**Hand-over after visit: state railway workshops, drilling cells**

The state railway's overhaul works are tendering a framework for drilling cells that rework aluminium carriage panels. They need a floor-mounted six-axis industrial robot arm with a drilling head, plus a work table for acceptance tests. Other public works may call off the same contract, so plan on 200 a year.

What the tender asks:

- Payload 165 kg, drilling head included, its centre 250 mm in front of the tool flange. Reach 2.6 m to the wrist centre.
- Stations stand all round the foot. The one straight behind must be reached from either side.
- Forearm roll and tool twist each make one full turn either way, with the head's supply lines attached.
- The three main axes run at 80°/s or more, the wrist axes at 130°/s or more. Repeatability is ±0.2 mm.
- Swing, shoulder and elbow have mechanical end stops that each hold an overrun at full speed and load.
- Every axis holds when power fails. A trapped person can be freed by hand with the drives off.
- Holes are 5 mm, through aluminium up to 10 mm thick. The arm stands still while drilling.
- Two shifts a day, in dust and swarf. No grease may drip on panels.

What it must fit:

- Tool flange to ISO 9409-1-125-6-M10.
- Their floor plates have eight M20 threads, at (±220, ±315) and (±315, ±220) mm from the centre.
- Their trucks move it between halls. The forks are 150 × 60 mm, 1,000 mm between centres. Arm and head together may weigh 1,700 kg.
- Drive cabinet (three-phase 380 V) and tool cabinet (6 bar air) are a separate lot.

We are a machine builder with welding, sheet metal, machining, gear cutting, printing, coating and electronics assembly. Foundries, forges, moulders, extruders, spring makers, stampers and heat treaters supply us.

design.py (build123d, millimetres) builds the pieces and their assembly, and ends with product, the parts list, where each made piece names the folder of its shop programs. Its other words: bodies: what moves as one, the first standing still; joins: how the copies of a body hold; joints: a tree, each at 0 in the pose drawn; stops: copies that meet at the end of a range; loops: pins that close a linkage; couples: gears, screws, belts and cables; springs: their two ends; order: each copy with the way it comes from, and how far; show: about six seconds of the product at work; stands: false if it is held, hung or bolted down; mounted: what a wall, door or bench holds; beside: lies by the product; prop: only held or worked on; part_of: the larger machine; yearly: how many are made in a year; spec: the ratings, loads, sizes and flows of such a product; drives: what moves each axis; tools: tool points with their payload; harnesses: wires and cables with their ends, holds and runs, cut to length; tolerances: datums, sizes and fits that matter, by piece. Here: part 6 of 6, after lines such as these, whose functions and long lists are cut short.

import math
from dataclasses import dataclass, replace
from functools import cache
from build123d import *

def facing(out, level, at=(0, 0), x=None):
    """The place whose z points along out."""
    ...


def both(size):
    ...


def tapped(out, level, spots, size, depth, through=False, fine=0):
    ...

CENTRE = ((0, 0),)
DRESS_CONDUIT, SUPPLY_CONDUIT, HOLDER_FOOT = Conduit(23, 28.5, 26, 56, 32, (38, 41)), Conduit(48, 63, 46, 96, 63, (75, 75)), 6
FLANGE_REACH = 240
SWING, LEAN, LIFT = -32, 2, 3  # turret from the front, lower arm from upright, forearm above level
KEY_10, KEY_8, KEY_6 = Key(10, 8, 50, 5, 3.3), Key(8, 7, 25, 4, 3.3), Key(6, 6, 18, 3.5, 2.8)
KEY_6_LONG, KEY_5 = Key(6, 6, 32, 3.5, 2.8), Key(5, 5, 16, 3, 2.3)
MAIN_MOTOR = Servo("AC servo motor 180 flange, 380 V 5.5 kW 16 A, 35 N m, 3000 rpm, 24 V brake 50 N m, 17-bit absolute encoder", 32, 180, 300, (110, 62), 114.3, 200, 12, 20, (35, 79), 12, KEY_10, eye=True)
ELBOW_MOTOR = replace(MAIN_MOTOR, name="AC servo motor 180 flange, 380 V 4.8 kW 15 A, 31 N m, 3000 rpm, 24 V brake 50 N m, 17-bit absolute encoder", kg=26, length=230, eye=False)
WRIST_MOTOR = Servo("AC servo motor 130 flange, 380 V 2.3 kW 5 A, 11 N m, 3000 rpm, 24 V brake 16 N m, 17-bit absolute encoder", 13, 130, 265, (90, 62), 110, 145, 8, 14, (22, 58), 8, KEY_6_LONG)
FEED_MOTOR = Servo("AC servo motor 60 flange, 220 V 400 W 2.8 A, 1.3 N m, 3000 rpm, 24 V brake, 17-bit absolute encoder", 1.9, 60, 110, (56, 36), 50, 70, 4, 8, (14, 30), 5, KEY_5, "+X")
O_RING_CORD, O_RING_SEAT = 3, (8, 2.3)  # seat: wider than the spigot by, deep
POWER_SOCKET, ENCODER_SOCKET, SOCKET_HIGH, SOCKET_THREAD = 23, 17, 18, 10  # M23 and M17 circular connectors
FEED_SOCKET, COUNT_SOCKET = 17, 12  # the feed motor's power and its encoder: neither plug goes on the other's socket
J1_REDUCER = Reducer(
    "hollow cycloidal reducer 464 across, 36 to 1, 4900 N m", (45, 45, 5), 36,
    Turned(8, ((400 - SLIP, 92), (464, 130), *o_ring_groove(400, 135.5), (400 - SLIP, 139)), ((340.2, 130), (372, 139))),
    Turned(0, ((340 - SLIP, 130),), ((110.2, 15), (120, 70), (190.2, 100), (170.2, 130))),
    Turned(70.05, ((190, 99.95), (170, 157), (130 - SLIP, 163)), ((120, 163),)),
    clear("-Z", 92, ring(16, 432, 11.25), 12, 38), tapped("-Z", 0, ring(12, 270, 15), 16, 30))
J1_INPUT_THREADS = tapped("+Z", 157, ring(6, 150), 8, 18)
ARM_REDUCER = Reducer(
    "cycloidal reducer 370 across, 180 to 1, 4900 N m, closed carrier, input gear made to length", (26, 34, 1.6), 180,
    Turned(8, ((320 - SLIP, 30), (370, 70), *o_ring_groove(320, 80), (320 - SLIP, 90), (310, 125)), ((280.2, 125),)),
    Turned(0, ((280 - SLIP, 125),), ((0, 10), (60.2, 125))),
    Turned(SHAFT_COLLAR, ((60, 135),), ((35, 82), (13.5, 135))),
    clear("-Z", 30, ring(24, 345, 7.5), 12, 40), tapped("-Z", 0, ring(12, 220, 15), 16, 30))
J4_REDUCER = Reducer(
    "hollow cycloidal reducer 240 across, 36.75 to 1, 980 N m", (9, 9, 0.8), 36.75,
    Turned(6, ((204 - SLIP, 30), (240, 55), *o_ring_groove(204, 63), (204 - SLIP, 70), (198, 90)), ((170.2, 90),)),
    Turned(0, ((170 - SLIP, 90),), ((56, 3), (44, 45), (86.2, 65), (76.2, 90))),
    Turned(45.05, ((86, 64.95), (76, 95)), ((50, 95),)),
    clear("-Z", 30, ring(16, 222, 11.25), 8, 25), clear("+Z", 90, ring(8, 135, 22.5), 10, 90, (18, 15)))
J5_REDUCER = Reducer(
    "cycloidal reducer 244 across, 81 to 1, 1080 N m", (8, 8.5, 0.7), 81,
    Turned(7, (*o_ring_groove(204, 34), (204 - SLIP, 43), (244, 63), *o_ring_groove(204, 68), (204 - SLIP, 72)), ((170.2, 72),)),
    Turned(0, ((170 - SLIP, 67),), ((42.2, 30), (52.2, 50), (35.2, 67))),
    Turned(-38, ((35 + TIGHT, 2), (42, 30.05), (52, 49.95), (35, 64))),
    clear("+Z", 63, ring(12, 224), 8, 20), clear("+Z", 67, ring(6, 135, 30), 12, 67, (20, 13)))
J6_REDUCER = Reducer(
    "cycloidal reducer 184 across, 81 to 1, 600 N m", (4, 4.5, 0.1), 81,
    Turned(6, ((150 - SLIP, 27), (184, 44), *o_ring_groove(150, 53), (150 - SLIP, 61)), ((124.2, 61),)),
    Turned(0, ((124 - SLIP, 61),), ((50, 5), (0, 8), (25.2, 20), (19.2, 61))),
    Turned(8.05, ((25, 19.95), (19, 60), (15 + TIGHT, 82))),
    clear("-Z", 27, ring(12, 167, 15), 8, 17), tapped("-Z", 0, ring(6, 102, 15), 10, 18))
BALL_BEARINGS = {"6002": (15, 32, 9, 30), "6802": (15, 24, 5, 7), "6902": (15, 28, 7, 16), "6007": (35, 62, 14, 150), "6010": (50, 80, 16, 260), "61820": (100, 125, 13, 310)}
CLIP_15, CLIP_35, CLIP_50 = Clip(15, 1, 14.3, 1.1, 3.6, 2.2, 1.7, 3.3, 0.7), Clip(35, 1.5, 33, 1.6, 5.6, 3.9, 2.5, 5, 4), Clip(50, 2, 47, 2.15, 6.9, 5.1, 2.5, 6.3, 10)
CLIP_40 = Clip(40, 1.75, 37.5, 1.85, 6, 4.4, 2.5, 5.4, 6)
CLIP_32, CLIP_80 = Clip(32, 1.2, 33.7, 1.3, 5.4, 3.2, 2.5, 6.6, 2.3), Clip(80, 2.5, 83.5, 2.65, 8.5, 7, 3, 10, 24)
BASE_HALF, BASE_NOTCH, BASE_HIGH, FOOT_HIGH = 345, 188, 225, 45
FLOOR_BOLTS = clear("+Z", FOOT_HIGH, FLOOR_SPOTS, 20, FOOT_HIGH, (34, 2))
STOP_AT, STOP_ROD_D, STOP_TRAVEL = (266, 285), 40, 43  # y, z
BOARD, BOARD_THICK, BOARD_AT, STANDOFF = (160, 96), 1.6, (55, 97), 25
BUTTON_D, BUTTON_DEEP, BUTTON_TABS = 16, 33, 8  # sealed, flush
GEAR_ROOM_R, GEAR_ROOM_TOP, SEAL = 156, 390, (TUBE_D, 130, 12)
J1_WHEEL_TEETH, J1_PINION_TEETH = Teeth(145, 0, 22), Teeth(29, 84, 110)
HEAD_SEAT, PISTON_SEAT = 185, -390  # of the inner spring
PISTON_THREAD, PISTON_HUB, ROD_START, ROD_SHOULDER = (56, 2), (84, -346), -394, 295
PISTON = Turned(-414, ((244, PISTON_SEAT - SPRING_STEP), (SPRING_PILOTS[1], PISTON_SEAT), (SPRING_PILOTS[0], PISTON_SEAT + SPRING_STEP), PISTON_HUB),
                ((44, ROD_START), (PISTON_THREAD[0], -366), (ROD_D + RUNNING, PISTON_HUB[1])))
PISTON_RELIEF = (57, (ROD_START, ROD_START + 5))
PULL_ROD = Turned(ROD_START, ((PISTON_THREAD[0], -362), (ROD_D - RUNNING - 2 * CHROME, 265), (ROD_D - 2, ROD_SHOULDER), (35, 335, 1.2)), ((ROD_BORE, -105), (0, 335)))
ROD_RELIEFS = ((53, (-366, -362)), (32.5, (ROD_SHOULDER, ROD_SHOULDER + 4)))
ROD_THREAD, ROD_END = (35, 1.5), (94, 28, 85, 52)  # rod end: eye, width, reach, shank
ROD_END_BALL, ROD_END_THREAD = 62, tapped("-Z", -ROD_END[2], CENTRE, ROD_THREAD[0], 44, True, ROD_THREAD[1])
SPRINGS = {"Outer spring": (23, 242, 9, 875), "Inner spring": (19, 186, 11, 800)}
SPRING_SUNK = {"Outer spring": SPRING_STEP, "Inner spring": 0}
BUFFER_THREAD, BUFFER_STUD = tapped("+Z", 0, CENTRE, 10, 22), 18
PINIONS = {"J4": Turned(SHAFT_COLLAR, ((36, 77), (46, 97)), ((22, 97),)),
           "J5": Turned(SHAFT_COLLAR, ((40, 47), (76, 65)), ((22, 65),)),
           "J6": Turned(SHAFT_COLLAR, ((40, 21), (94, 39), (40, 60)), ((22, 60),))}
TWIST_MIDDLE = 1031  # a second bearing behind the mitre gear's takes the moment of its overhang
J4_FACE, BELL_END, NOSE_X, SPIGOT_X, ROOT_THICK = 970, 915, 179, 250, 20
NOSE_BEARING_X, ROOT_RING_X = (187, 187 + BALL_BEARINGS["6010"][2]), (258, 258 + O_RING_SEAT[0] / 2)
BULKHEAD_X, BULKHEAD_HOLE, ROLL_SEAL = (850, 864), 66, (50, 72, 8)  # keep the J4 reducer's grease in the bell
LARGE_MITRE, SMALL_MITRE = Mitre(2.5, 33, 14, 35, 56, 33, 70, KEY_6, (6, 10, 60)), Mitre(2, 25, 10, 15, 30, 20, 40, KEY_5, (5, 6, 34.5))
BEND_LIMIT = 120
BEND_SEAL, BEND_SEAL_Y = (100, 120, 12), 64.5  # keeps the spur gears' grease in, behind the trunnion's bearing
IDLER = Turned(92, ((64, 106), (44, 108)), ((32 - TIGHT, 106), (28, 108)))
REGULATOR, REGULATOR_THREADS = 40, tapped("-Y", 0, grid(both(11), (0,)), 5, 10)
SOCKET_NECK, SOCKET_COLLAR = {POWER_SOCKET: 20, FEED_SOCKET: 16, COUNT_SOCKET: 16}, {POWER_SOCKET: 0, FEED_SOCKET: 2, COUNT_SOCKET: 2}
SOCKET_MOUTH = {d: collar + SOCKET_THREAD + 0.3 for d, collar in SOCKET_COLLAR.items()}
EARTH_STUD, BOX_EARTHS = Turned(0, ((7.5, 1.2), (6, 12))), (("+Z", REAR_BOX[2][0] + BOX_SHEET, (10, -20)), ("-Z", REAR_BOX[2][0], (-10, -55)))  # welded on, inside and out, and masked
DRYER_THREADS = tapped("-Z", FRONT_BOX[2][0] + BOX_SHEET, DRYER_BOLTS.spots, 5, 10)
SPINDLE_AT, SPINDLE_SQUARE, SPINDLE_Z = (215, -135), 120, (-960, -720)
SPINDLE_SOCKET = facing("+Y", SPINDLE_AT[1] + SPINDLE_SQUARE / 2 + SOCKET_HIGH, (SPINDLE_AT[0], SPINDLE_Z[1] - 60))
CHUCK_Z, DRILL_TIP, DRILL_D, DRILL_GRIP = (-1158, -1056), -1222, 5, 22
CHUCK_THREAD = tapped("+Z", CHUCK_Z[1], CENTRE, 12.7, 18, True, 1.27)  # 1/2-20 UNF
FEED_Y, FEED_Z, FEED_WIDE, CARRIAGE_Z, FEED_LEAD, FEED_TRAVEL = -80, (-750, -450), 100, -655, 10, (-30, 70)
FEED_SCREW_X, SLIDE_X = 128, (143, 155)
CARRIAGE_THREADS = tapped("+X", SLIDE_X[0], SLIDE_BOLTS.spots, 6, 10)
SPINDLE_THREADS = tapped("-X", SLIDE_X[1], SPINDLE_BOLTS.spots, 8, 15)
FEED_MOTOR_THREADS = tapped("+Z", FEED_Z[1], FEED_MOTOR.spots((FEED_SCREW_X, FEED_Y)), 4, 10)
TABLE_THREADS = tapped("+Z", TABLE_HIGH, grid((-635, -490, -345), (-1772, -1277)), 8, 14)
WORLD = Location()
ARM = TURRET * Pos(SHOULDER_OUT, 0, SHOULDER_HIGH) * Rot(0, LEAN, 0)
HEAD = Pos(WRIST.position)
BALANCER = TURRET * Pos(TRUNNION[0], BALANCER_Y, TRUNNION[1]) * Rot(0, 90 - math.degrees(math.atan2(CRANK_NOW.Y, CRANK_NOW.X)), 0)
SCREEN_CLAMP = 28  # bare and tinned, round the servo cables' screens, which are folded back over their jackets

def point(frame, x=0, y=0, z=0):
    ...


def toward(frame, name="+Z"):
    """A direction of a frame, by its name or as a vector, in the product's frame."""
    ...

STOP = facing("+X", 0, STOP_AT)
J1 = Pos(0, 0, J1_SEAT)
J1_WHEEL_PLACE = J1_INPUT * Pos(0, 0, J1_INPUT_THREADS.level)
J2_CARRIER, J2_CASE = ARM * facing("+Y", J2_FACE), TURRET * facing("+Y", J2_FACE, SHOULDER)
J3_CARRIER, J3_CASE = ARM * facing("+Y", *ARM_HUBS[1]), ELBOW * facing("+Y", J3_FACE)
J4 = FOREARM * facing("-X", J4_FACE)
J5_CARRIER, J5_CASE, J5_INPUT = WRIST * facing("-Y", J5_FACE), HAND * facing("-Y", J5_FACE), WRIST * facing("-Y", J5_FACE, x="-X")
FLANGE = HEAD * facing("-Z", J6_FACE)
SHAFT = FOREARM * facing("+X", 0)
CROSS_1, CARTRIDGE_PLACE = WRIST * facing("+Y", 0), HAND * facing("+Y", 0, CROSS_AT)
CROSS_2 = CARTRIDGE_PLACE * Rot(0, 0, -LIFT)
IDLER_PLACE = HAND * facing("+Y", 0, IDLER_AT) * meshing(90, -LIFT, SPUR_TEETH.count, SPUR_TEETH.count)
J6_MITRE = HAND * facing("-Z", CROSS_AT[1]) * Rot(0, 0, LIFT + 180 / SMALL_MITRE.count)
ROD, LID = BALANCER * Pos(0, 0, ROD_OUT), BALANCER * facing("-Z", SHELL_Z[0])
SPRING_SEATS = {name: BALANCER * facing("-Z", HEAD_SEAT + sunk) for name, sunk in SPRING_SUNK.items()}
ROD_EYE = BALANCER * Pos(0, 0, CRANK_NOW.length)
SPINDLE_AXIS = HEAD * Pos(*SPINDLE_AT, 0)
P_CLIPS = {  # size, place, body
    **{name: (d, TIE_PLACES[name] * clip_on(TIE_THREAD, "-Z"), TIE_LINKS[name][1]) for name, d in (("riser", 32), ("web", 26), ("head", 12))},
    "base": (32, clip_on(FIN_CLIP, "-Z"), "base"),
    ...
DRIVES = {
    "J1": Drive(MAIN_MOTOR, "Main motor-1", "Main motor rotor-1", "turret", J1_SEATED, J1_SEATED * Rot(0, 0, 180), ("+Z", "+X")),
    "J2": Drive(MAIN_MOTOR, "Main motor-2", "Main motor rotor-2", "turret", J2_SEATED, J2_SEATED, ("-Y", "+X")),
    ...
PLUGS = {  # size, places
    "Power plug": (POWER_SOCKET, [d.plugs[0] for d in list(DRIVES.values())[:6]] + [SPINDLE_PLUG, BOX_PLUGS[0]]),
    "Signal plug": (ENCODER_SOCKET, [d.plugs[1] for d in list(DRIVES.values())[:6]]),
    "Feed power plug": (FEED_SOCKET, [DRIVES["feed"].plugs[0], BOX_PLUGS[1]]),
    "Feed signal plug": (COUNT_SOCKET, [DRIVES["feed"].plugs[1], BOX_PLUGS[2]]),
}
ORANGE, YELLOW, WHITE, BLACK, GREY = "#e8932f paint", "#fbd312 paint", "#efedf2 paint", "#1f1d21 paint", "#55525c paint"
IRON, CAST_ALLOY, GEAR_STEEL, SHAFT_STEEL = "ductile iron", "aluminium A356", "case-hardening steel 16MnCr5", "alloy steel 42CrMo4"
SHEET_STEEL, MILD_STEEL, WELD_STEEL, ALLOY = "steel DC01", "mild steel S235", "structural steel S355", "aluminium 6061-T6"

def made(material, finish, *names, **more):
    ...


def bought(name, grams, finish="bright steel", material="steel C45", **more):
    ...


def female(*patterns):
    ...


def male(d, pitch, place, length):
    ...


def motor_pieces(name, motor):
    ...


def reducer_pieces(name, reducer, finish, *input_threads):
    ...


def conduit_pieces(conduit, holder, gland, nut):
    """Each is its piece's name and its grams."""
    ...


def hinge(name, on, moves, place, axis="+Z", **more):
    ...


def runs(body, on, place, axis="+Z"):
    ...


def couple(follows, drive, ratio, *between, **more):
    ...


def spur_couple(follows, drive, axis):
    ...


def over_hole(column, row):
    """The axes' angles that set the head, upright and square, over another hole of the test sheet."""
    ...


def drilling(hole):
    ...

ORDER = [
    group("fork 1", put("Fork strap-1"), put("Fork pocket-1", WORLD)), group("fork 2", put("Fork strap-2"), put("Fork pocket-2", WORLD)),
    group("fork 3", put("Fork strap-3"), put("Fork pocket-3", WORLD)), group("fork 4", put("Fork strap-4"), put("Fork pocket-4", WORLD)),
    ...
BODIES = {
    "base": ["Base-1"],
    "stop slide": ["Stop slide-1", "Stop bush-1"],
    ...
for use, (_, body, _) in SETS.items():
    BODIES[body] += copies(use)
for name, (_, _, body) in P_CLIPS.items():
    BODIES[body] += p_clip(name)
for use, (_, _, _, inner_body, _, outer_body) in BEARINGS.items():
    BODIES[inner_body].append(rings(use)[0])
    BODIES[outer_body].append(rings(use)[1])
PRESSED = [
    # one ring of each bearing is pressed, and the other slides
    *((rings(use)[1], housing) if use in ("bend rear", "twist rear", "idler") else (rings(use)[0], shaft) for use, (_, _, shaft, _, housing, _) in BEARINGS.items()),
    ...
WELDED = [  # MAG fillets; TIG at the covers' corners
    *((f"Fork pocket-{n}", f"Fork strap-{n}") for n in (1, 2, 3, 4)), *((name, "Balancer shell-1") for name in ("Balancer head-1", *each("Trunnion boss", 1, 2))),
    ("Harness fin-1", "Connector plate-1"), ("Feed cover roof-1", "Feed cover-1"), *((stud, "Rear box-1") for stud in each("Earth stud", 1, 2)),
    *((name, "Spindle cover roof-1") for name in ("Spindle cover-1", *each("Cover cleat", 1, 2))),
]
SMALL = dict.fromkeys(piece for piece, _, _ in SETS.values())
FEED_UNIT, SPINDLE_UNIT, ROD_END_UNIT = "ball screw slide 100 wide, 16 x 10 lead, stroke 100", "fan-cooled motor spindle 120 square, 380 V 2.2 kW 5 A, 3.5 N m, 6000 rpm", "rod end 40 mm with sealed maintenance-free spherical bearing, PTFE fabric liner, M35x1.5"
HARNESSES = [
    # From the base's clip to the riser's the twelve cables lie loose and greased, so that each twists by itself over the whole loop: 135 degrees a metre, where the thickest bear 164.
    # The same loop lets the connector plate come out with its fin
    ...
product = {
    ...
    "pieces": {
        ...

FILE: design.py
        **made(SHAFT_STEEL, "chrome", "Stop rod"),
        **made("aluminium 6063-T6", "aluminium", "Crush tube"),
        **made("steel C45", "bright steel", "Wrist trunnion", "Bearing cartridge", "Tool flange", "Centring ring", "Large washer", "Small washer", "Guide tube"),
        **made("steel C45", "bright steel", "Short thrust ring", "Long thrust ring", "Large thrust ring"),
        **made("acetal (POM)", "white plastic", "Shaft steady"),
        **made(WELD_STEEL, ORANGE, "Balancer shell", "Balancer head", "Balancer lid", "Trunnion boss"),
        **made(WELD_STEEL, "bright steel", "Balancer piston", threads=female(tapped("+Z", PISTON.inside[1][1], CENTRE, PISTON_THREAD[0], PISTON.inside[1][1] - PISTON_RELIEF[1][1], True, PISTON_THREAD[1]))),
        **made("steel C45", "chrome", "Balancer rod", threads=[male(*PISTON_THREAD, facing("-Z", ROD_START), ROD_RELIEFS[0][1][0] - ROD_START),
                                                               male(*ROD_THREAD, Pos(0, 0, PULL_ROD.end), PULL_ROD.end - ROD_RELIEFS[1][1][1])]),
        **made("aluminium 7075-T6", ORANGE, "Wrist adapter"),
        **made(ALLOY, ORANGE, "Motor plate", "Round cover"),
        **made(ALLOY, "aluminium", "Cable tube", "Head spine", "Head rib", "Head floor", "Slide plate"),
        **made(ALLOY, GREY, "Head plate"),
        **made("spring steel", "blackened steel", *SPRINGS),
        **made("rubber NBR", "black rubber", "Forearm sleeve", "Plate gasket", "Hatch gasket"),
        **made("FR4", "green", "Base board"),
        **motor_pieces("Main motor", MAIN_MOTOR), **motor_pieces("Elbow motor", ELBOW_MOTOR), **motor_pieces("Wrist motor", WRIST_MOTOR), **motor_pieces("Feed motor", FEED_MOTOR),
        "Wrist motor bearing": bought(WRIST_MOTOR.name, 200, material="bearing steel 100Cr6"),
        **reducer_pieces("Swing", J1_REDUCER, BLACK, J1_INPUT_THREADS), **reducer_pieces("Arm", ARM_REDUCER, ORANGE), **reducer_pieces("Roll", J4_REDUCER, ORANGE),
        **reducer_pieces("Bend", J5_REDUCER, ORANGE), **reducer_pieces("Twist", J6_REDUCER, ORANGE), "Arm reducer long input": bought(ARM_REDUCER.name, 2400),
        "Large mitre gear": bought("ground mitre gear m2.5, 33 teeth, bore 35 with keyway and tapped hub, carburised teeth", 480, material=GEAR_STEEL, threads=female(LARGE_MITRE.thread)),
        "Small mitre gear": bought("ground mitre gear m2, 25 teeth, bore 15 with keyway and tapped hub, carburised teeth", 130, material=GEAR_STEEL, threads=female(SMALL_MITRE.thread)),
        **{f"Bearing {size} {side}": bought(f"deep groove ball bearing {size}-2RS C3, {d} x {outside} x {wide}", round(share * grams), material="bearing steel 100Cr6")
           for size, (d, outside, wide, grams) in BALL_BEARINGS.items() for side, share in ((("inner", 0.2), ("outer", 0.5), ("balls", 0.3)) if size == "6802" else (("inner", 0.45), ("outer", 0.55)))},
        **{name: bought("lip seal DIN 3760 with dust lip, {} x {} x {}, NBR".format(*size), grams, "black rubber", "rubber NBR")
           for name, size, grams in (("Tube seal", SEAL, 70), ("Roll seal", ROLL_SEAL, 25), ("Bend seal", BEND_SEAL, 60))},
        "Push button": bought("panel push button 16 mm, momentary, flush, 3 A, 36 V DC, IP65", 16, material="stainless steel 304", threads=[male(BUTTON_D, 1, WORLD, 15)]),
        "Push button nut": bought("hex panel nut M16x1", 2.4, "brass", "brass C360", threads=female(tapped("-Z", 0, CENTRE, BUTTON_D, 3, True, 1))),
        "Rod bush": bought("wrapped composite bush 60 x 65 x 40", 150, "bronze", "phosphor bronze"),
        "Trunnion bush": bought("wrapped composite bush 40 x 44 x 30", 60, "bronze", "phosphor bronze"),
        "Stop bush": bought("wrapped composite bush 40 x 44 x 30", 60, "bronze", "phosphor bronze"),
        "Piston bush": bought("wrapped composite bush 40 x 44 x 20", 40, "bronze", "phosphor bronze"),
        "Rod end": bought(ROD_END_UNIT, 1400, ORANGE, threads=female(ROD_END_THREAD)), "Rod end ball": bought(ROD_END_UNIT, 450, material="bearing steel 100Cr6"),
        "Buffer": bought("polyurethane stop buffer 63 x 50, 90 Shore A, M10 stud", 240, "#e6c62c plastic", "TPU", threads=[male(10, 1.5, WORLD, BUFFER_STUD)]),
        "Power inlet": bought("heavy-duty bulkhead connector size 16B, 40 poles, 500 V 16 A", 320, "aluminium", "aluminium A380"),
        "Signal inlet": bought("heavy-duty bulkhead connector size 16B, 40 poles, 250 V 10 A", 280, "aluminium", "aluminium A380"),
        **{name: bought(f"angled circular plug M{d}, {poles} poles, screened", grams, GREY, "zinc", threads=female(tapped("-Z", -SOCKET_THREAD, CENTRE, d, SOCKET_THREAD, True, 1)))
           for (name, (d, _)), poles, grams in zip(PLUGS.items(), (8, 8, 7, 8), (150, 70, 70, 40))},
        **conduit_pieces(DRESS_CONDUIT, ("Conduit holder", 30), ("Conduit gland", 35), ("Gland nut", 6)),
        **conduit_pieces(SUPPLY_CONDUIT, ("Large conduit holder", 85), ("Large conduit gland", 80), ("Large gland nut", 15)),
        **{name: bought(f"M{d} receptacle for one hole, {poles}", grams, GREY, "zinc", threads=[male(SOCKET_NECK[d], 1.5, WORLD, 12), male(d, 1, Pos(0, 0, SOCKET_MOUTH[d]), SOCKET_THREAD)])
           for name, d, poles, grams in (("Panel socket", POWER_SOCKET, "8 poles, 630 V 28 A", 45), ("Small panel socket", FEED_SOCKET, "7 poles, 630 V 14 A", 25),
                                         ("Encoder panel socket", COUNT_SOCKET, "8 poles, A-coded, 30 V 2 A", 20))},
        **{name: bought(f"hex lock nut M{SOCKET_NECK[d]}x1.5", grams, "brass", "brass C360", threads=female(tapped("-Z", 0, CENTRE, SOCKET_NECK[d], high, True, 1.5)))
           for name, d, high, grams in (("Socket nut", POWER_SOCKET, 5, 8), ("Small socket nut", FEED_SOCKET, 4, 4))},
        "Earth stud": bought("weld stud ISO13918 M6x12, coppered steel", 2.5, "bright steel", MILD_STEEL, threads=[male(6, 1, Pos(0, 0, EARTH_STUD.end), EARTH_STUD.end - EARTH_STUD.outside[0][1])]),
        "Grommet": bought("rubber grommet 9 x 14", 2, "black rubber", "rubber NBR"), "Blind grommet": bought("blind rubber grommet for a 14 hole", 2.5, "black rubber", "rubber NBR"),
        **{f"P-clip {d}{part}": bought(f"cushioned steel clamp DIN 3016, {d} x 15, long legs, for M6", round(grams, 1), *look)
           for d in sorted({d for d, _, _ in P_CLIPS.values()}) for part, grams, *look in (("", 5 + 0.35 * d, "zinc steel", MILD_STEEL), (" liner", 0.11 * d, "black rubber", "rubber NBR"))},
        "Screen clamp": bought(f"bare tinned steel screen clamp DIN 3016, {SCREEN_CLAMP} x 15, long legs, for M6", 14, "zinc steel", MILD_STEEL),
        "Regulator": bought("air filter regulator G1/4 with gauge, 10 bar", 260, "aluminium", "aluminium A380", threads=female(REGULATOR_THREADS)),

        "Air dryer": bought("membrane air dryer G1/4, 10 bar", 450, "aluminium", "aluminium A380", threads=female(DRYER_THREADS)),
        "Air valve": bought("pneumatic solenoid valve 3/2, G1/4, 24 V DC 3 W, closed at rest", 210, "black plastic", "aluminium A380"),
        "Feed rail": bought(FEED_UNIT, 3600, "blackened steel", threads=female(FEED_MOTOR_THREADS)), "Feed carriage": bought(FEED_UNIT, 1200, threads=female(CARRIAGE_THREADS)), "Feed screw": bought(FEED_UNIT, 550),
        "Spindle": bought(SPINDLE_UNIT, 9500, "aluminium", ALLOY, threads=[*female(SPINDLE_THREADS), male(POWER_SOCKET, 1, SPINDLE_SOCKET, SOCKET_THREAD)]),
        "Spindle rotor": bought(SPINDLE_UNIT, 4500, threads=[male(CHUCK_THREAD.d, CHUCK_THREAD.pitch, Pos(0, 0, CHUCK_Z[1]), 16)]),
        "Chuck": bought("keyless self-clamping drill chuck 1 to 13 mm, 1/2-20 UNF", 950, "blackened steel", threads=female(CHUCK_THREAD)),
        "Drill": bought("twist drill 5 x 86, DIN 338", 10, "blackened steel", "tool steel O1", prop=True),
        "Work table": bought("welded work table of 80 mm square tube, 606 x 550 x 868", 70000, BLACK, MILD_STEEL, prop=True, threads=female(TABLE_THREADS)),
        "Test sheet": bought("aluminium test sheet 343 x 550 x 10", 5100, "aluminium", ALLOY, prop=True),
        "Sheet screw": {"bought": "ISO4762 M8x20", "finish": "blackened steel", "prop": True},
        **{piece: {"bought": piece.replace("Screw", "ISO4762"), "finish": "blackened steel"} for piece in SMALL if piece.startswith("Screw")},
        # The anchor screws run on 37 mm into the floor plate, and are drawn down to it only
        "Anchor screw": bought("socket head anchor screw M20 x 80, drawn down to the floor plate", 250, "zinc steel", hosted=True, threads=[male(20, 2.5, WORLD, FOOT_HIGH - FLOOR_BOLTS.seat[1])]),
        **{piece: {"bought": piece.replace("Button screw", "ISO7380")} for piece in SMALL if piece.startswith("Button")},
        **{piece: {"bought": piece.replace("Dowel", "ISO2338")} for piece in SMALL if piece.startswith("Dowel")},
        **{f"Key {k.width}x{k.length}": bought(f"parallel key DIN6885 A {k.width} x {k.height} x {k.length}, steel C45", round(k.width * k.height * k.length * 0.0075)) for k in (KEY_10, KEY_8, KEY_6, KEY_6_LONG, KEY_5)},
        **{piece: {"bought": piece.replace("Set screw", "ISO4026")} for piece in SMALL if piece.startswith("Set screw")},
        **{piece: {"bought": piece.replace("Nut", "ISO4032")} for piece in SMALL if piece.startswith("Nut")},
        **{piece: {"bought": f"{piece.replace('O-ring', 'ORING')}x{O_RING_CORD}", "material": "rubber NBR"} for piece in SMALL if piece.startswith("O-ring")},
        **{c.piece: bought(f"{'bore circlip DIN 472' if c.in_bore else 'shaft circlip DIN 471'} {c.d} x {c.thick}, groove {c.groove} x {c.slot}", c.grams, "blackened steel", "spring steel", flexible=True)
           for c in (CLIP_15, CLIP_35, CLIP_40, CLIP_50, CLIP_32, CLIP_80)},
        **{piece: {"bought": piece.replace("Washer", "ISO7089"), "finish": "blackened steel"} for piece in SMALL if piece.startswith("Washer")},
        "Thick washer M10": bought("thick washer DIN7349 M10, 25 x 4, hardened steel", 13, "blackened steel"),
        "Tapping screw": {"bought": "TAPPING 4.2x9.5"},
        "Idler washer": bought("large or penny washer ISO7093 M6, 18 x 1.6, zinc steel", 3, "zinc steel", MILD_STEEL),
        "Standoff": bought("brass board pillar, 25 long, tapped M3 right through", 4, "brass", "brass C360", threads=female(tapped("-Z", 0, CENTRE, 3, STANDOFF, True))),
        "Grease plug": bought("taper screw plug DIN906 M10x1, steel, hexagon socket 5", 4, "zinc steel", MILD_STEEL, threads=[male(10, 1, WORLD, 8)]),
        "Drain plug": bought("taper screw plug DIN906 M16x1.5, steel, hexagon socket 8", 12, "zinc steel", MILD_STEEL, threads=[male(16, 1.5, WORLD, 10)]),
    },
    "bodies": BODIES,
    "joins": [*([*pair, "press"] for pair in PRESSED), *([*pair, "weld"] for pair in WELDED), ["Forearm sleeve-1", "Forearm-1", "glue"],
              *([half, "Forearm sleeve-1", "clamp"] for half in ("Clamp saddle-1", "Clamp cap-1"))],
    "joints": [
        hinge("J1", "base", "turret", J1, range=[-180 - SWING, 180 - SWING]),
        hinge("J2", "turret", "lower arm", J2_CASE, range=[-60 - LEAN, 80 - LEAN]),
        hinge("J3", "lower arm", "forearm", J3_CASE, range=[-130 + LEAN + LIFT, 80 + LEAN + LIFT]),
        hinge("J4", "forearm", "wrist", J4, "-Z", range=[-360, 360]),
        hinge("J5", "wrist", "hand", CROSS_1, range=[-BEND_LIMIT - 90 - LIFT, BEND_LIMIT - 90 - LIFT]),
        hinge("J6", "hand", "head", FLANGE, range=[-360, 360]),
        {"name": "feed", "type": "slide", "on": "head", "moves": "slide", "at": point(HEAD, FEED_SCREW_X, FEED_Y, CARRIAGE_Z), "axis": [0, 0, 1], "range": list(FEED_TRAVEL)},
        runs("spindle", "slide", SPINDLE_AXIS * Pos(0, 0, SPINDLE_Z[0]), "-Z"),
        {"name": "stop slide", "type": "slide", "on": "base", "moves": "stop slide", "at": point(STOP), "axis": toward(STOP), "range": list(both(STOP_TRAVEL))},
        hinge("balancer", "turret", "balancer", BALANCER, "+Y"),
        {"name": "balancer rod", "type": "slide", "on": "balancer", "moves": "balancer rod", "at": point(BALANCER), "axis": toward(BALANCER), "range": [-1, 257]},
        runs("J5 rotor with J4", "forearm", DRIVES["J5"].shaft), runs("J6 rotor with J4", "forearm", DRIVES["J6"].shaft), runs("J6 rotor with J5", "J6 rotor with J4", DRIVES["J6"].shaft),
        runs("J6 shaft with J5", "wrist", SHAFT * Pos(0, 0, TWIST_MIDDLE)),
        *(runs(f"{axis} rotor", {"J5": "J5 rotor with J4", "J6": "J6 rotor with J5"}.get(axis, drive.link), drive.shaft) for axis, drive in DRIVES.items()),
        runs("J1 input", "turret", J1_WHEEL_PLACE, "-Z"),
        runs("J4 shaft", "forearm", SHAFT * Pos(0, 0, NOSE_BEARING_X[0])), runs("J5 shaft", "wrist", SHAFT * Pos(0, 0, J4_FACE)), runs("J6 shaft", "J6 shaft with J5", SHAFT * Pos(0, 0, TWIST_MIDDLE)),
        runs("J5 input", "hand", J5_INPUT), runs("cross shaft 1", "hand", CROSS_1), runs("idler", "hand", IDLER_PLACE * Pos(0, 0, IDLER.end)), runs("cross shaft 2", "hand", CROSS_2), runs("J6 input", "hand", J6_MITRE),
    ],
    "stops": [{"joint": "stop slide", "at": at, "between": ["Stop slide-1", f"Crush tube-{n}"]} for n, at in enumerate(both(STOP_TRAVEL), 1)],
    "loops": [{"between": ["balancer rod", "lower arm"], "at": point(ROD_EYE), "axis": toward(ARM, "+Y")}],
    "couples": [
        couple("J1 input", "J1", J1_REDUCER.ratio, "Swing reducer input-1", "Swing reducer carrier-1", unit=True),
        couple("J1 rotor", "J1 input", -J1_WHEEL_TEETH.count / J1_PINION_TEETH.count, "Swing pinion-1", "Swing wheel-1"),
        couple("J2 rotor", "J2", -ARM_REDUCER.ratio, "Arm reducer long input-1", "Arm reducer carrier-1", unit=True),
        couple("J3 rotor", "J3", ARM_REDUCER.ratio, "Arm reducer input-1", "Arm reducer carrier-2", unit=True),
        couple("J4 shaft", "J4", J4_REDUCER.ratio, "Roll reducer input-1", "Roll reducer carrier-1", unit=True),
        couple("J5 input", "J5", J5_REDUCER.ratio + 1, "Bend reducer input-1", "Bend reducer carrier-1", unit=True),
        couple("J5 shaft", "J5 input", J5_REDUCER.ratio / (J5_REDUCER.ratio + 1), "Large mitre gear-1", "Large mitre gear-2"),
        couple("J6 input", "J6", J6_REDUCER.ratio, "Twist reducer input-1", "Twist reducer carrier-1", unit=True),
        couple("cross shaft 2", "J6 input", -1, "Small mitre gear-3", "Small mitre gear-4"),
        couple("idler", "cross shaft 2", -1, "Wrist idler-1", "Wrist spur-2"),
        couple("cross shaft 1", "idler", -1, "Wrist spur-1", "Wrist idler-1"),
        couple("J6 shaft", "cross shaft 1", 1, "Small mitre gear-1", "Small mitre gear-2"),
        *(spur_couple(f"{axis} rotor", f"{axis} shaft", axis) for axis in PINIONS),
        couple("J6 shaft with J5", "J5", 1, "Small mitre gear-1", "Small mitre gear-2"),
        spur_couple("J5 rotor with J4", "J4", "J5"), spur_couple("J6 rotor with J4", "J4", "J6"), spur_couple("J6 rotor with J5", "J6 shaft with J5", "J6"),
        couple("feed rotor", "feed", 360 / FEED_LEAD, "Feed screw-1", "Feed carriage-1", unit=True),
    ],
    "springs": [{"copy": f"{name}-1", "from": ["balancer", point(SPRING_SEATS[name])], "to": ["balancer rod", point(ROD, z=PISTON_SEAT - sunk)]} for name, sunk in SPRING_SUNK.items()],
    "drives": [
        # J6's motor turns with J4 as well as with J5
        # The balancer's springs give J2 up to 6,800 N m, so that 165 kg with their centre 250 mm off the flange ask at most 4,550 N m of J2's drive and 4,300 of J3's
        *({"joint": axis, "by": [DRIVES[axis].case, DRIVES[axis].rotor], "rated": rated, "peak": peak, "speed": speed, "brake": True, **more}
          for axis, rated, peak, speed, more in (("J1", 4900, 12000, 100, {}), ("J2", 4900, 12000, 90, {}), ("J3", 4400, 11000, 100, {}), ("J4", 980, 2450, 149, {}),
                                                 ("J5", 1000, 2700, 148, {"with": "J4"}), ("J6", 600, 1500, 220, {"with": "J5"}), ("feed", 730, 2200, 250, {}))),
        {"joint": "spindle", "by": ["Spindle-1", "Spindle rotor-1"], "rated": 3.5, "peak": 7, "speed": 36000},
    ],
    "tools": [{"on": "Tool flange-1", "at": point(HEAD, z=-FLANGE_REACH), "payload_kg": 165}],  # on the bare flange: the drilling head is part of these 165 kg
    # These pairs are lined up and screwed tight, and the reamer then goes through both dowel holes
    "tolerances": {"together": [["Motor plate", "Elbow housing"], ["Wrist body", "Wrist adapter"], ["Tilting housing", "Gear cover"], ["Head plate", "Head spine"]]},
    "harnesses": HARNESSES,
    "order": ORDER,
    "stands": False, "mounted": ["Base-1"], "part_of": "robot cell, on its floor plate",
    "beside": ["Work table-1"],
    "spec": {"mates": [["Tool flange-1", "PCD 125"]],
             "grams": 1375000},
    "show": [
        *drilling(1), {"move": over_hole(4, 1), "seconds": 0.6}, *drilling(2),
        {"move": {"J2": -12, "J3": -10, "J5": 10}, "seconds": 0.6},
        {"move": {"J1": 70, "J2": -20, "J3": 5, "J4": 40, "J5": -60, "J6": 70}, "seconds": 1.3},
        {"move": {"J1": 0, "J2": -8, "J3": -6, "J4": 0, "J5": 10, "J6": 0}, "seconds": 1.3},
        {"move": {"J2": 0, "J3": 0, "J5": 0}, "seconds": 0.6},
        {"move": {"feed": 0}, "seconds": 0.4},
    ],
}
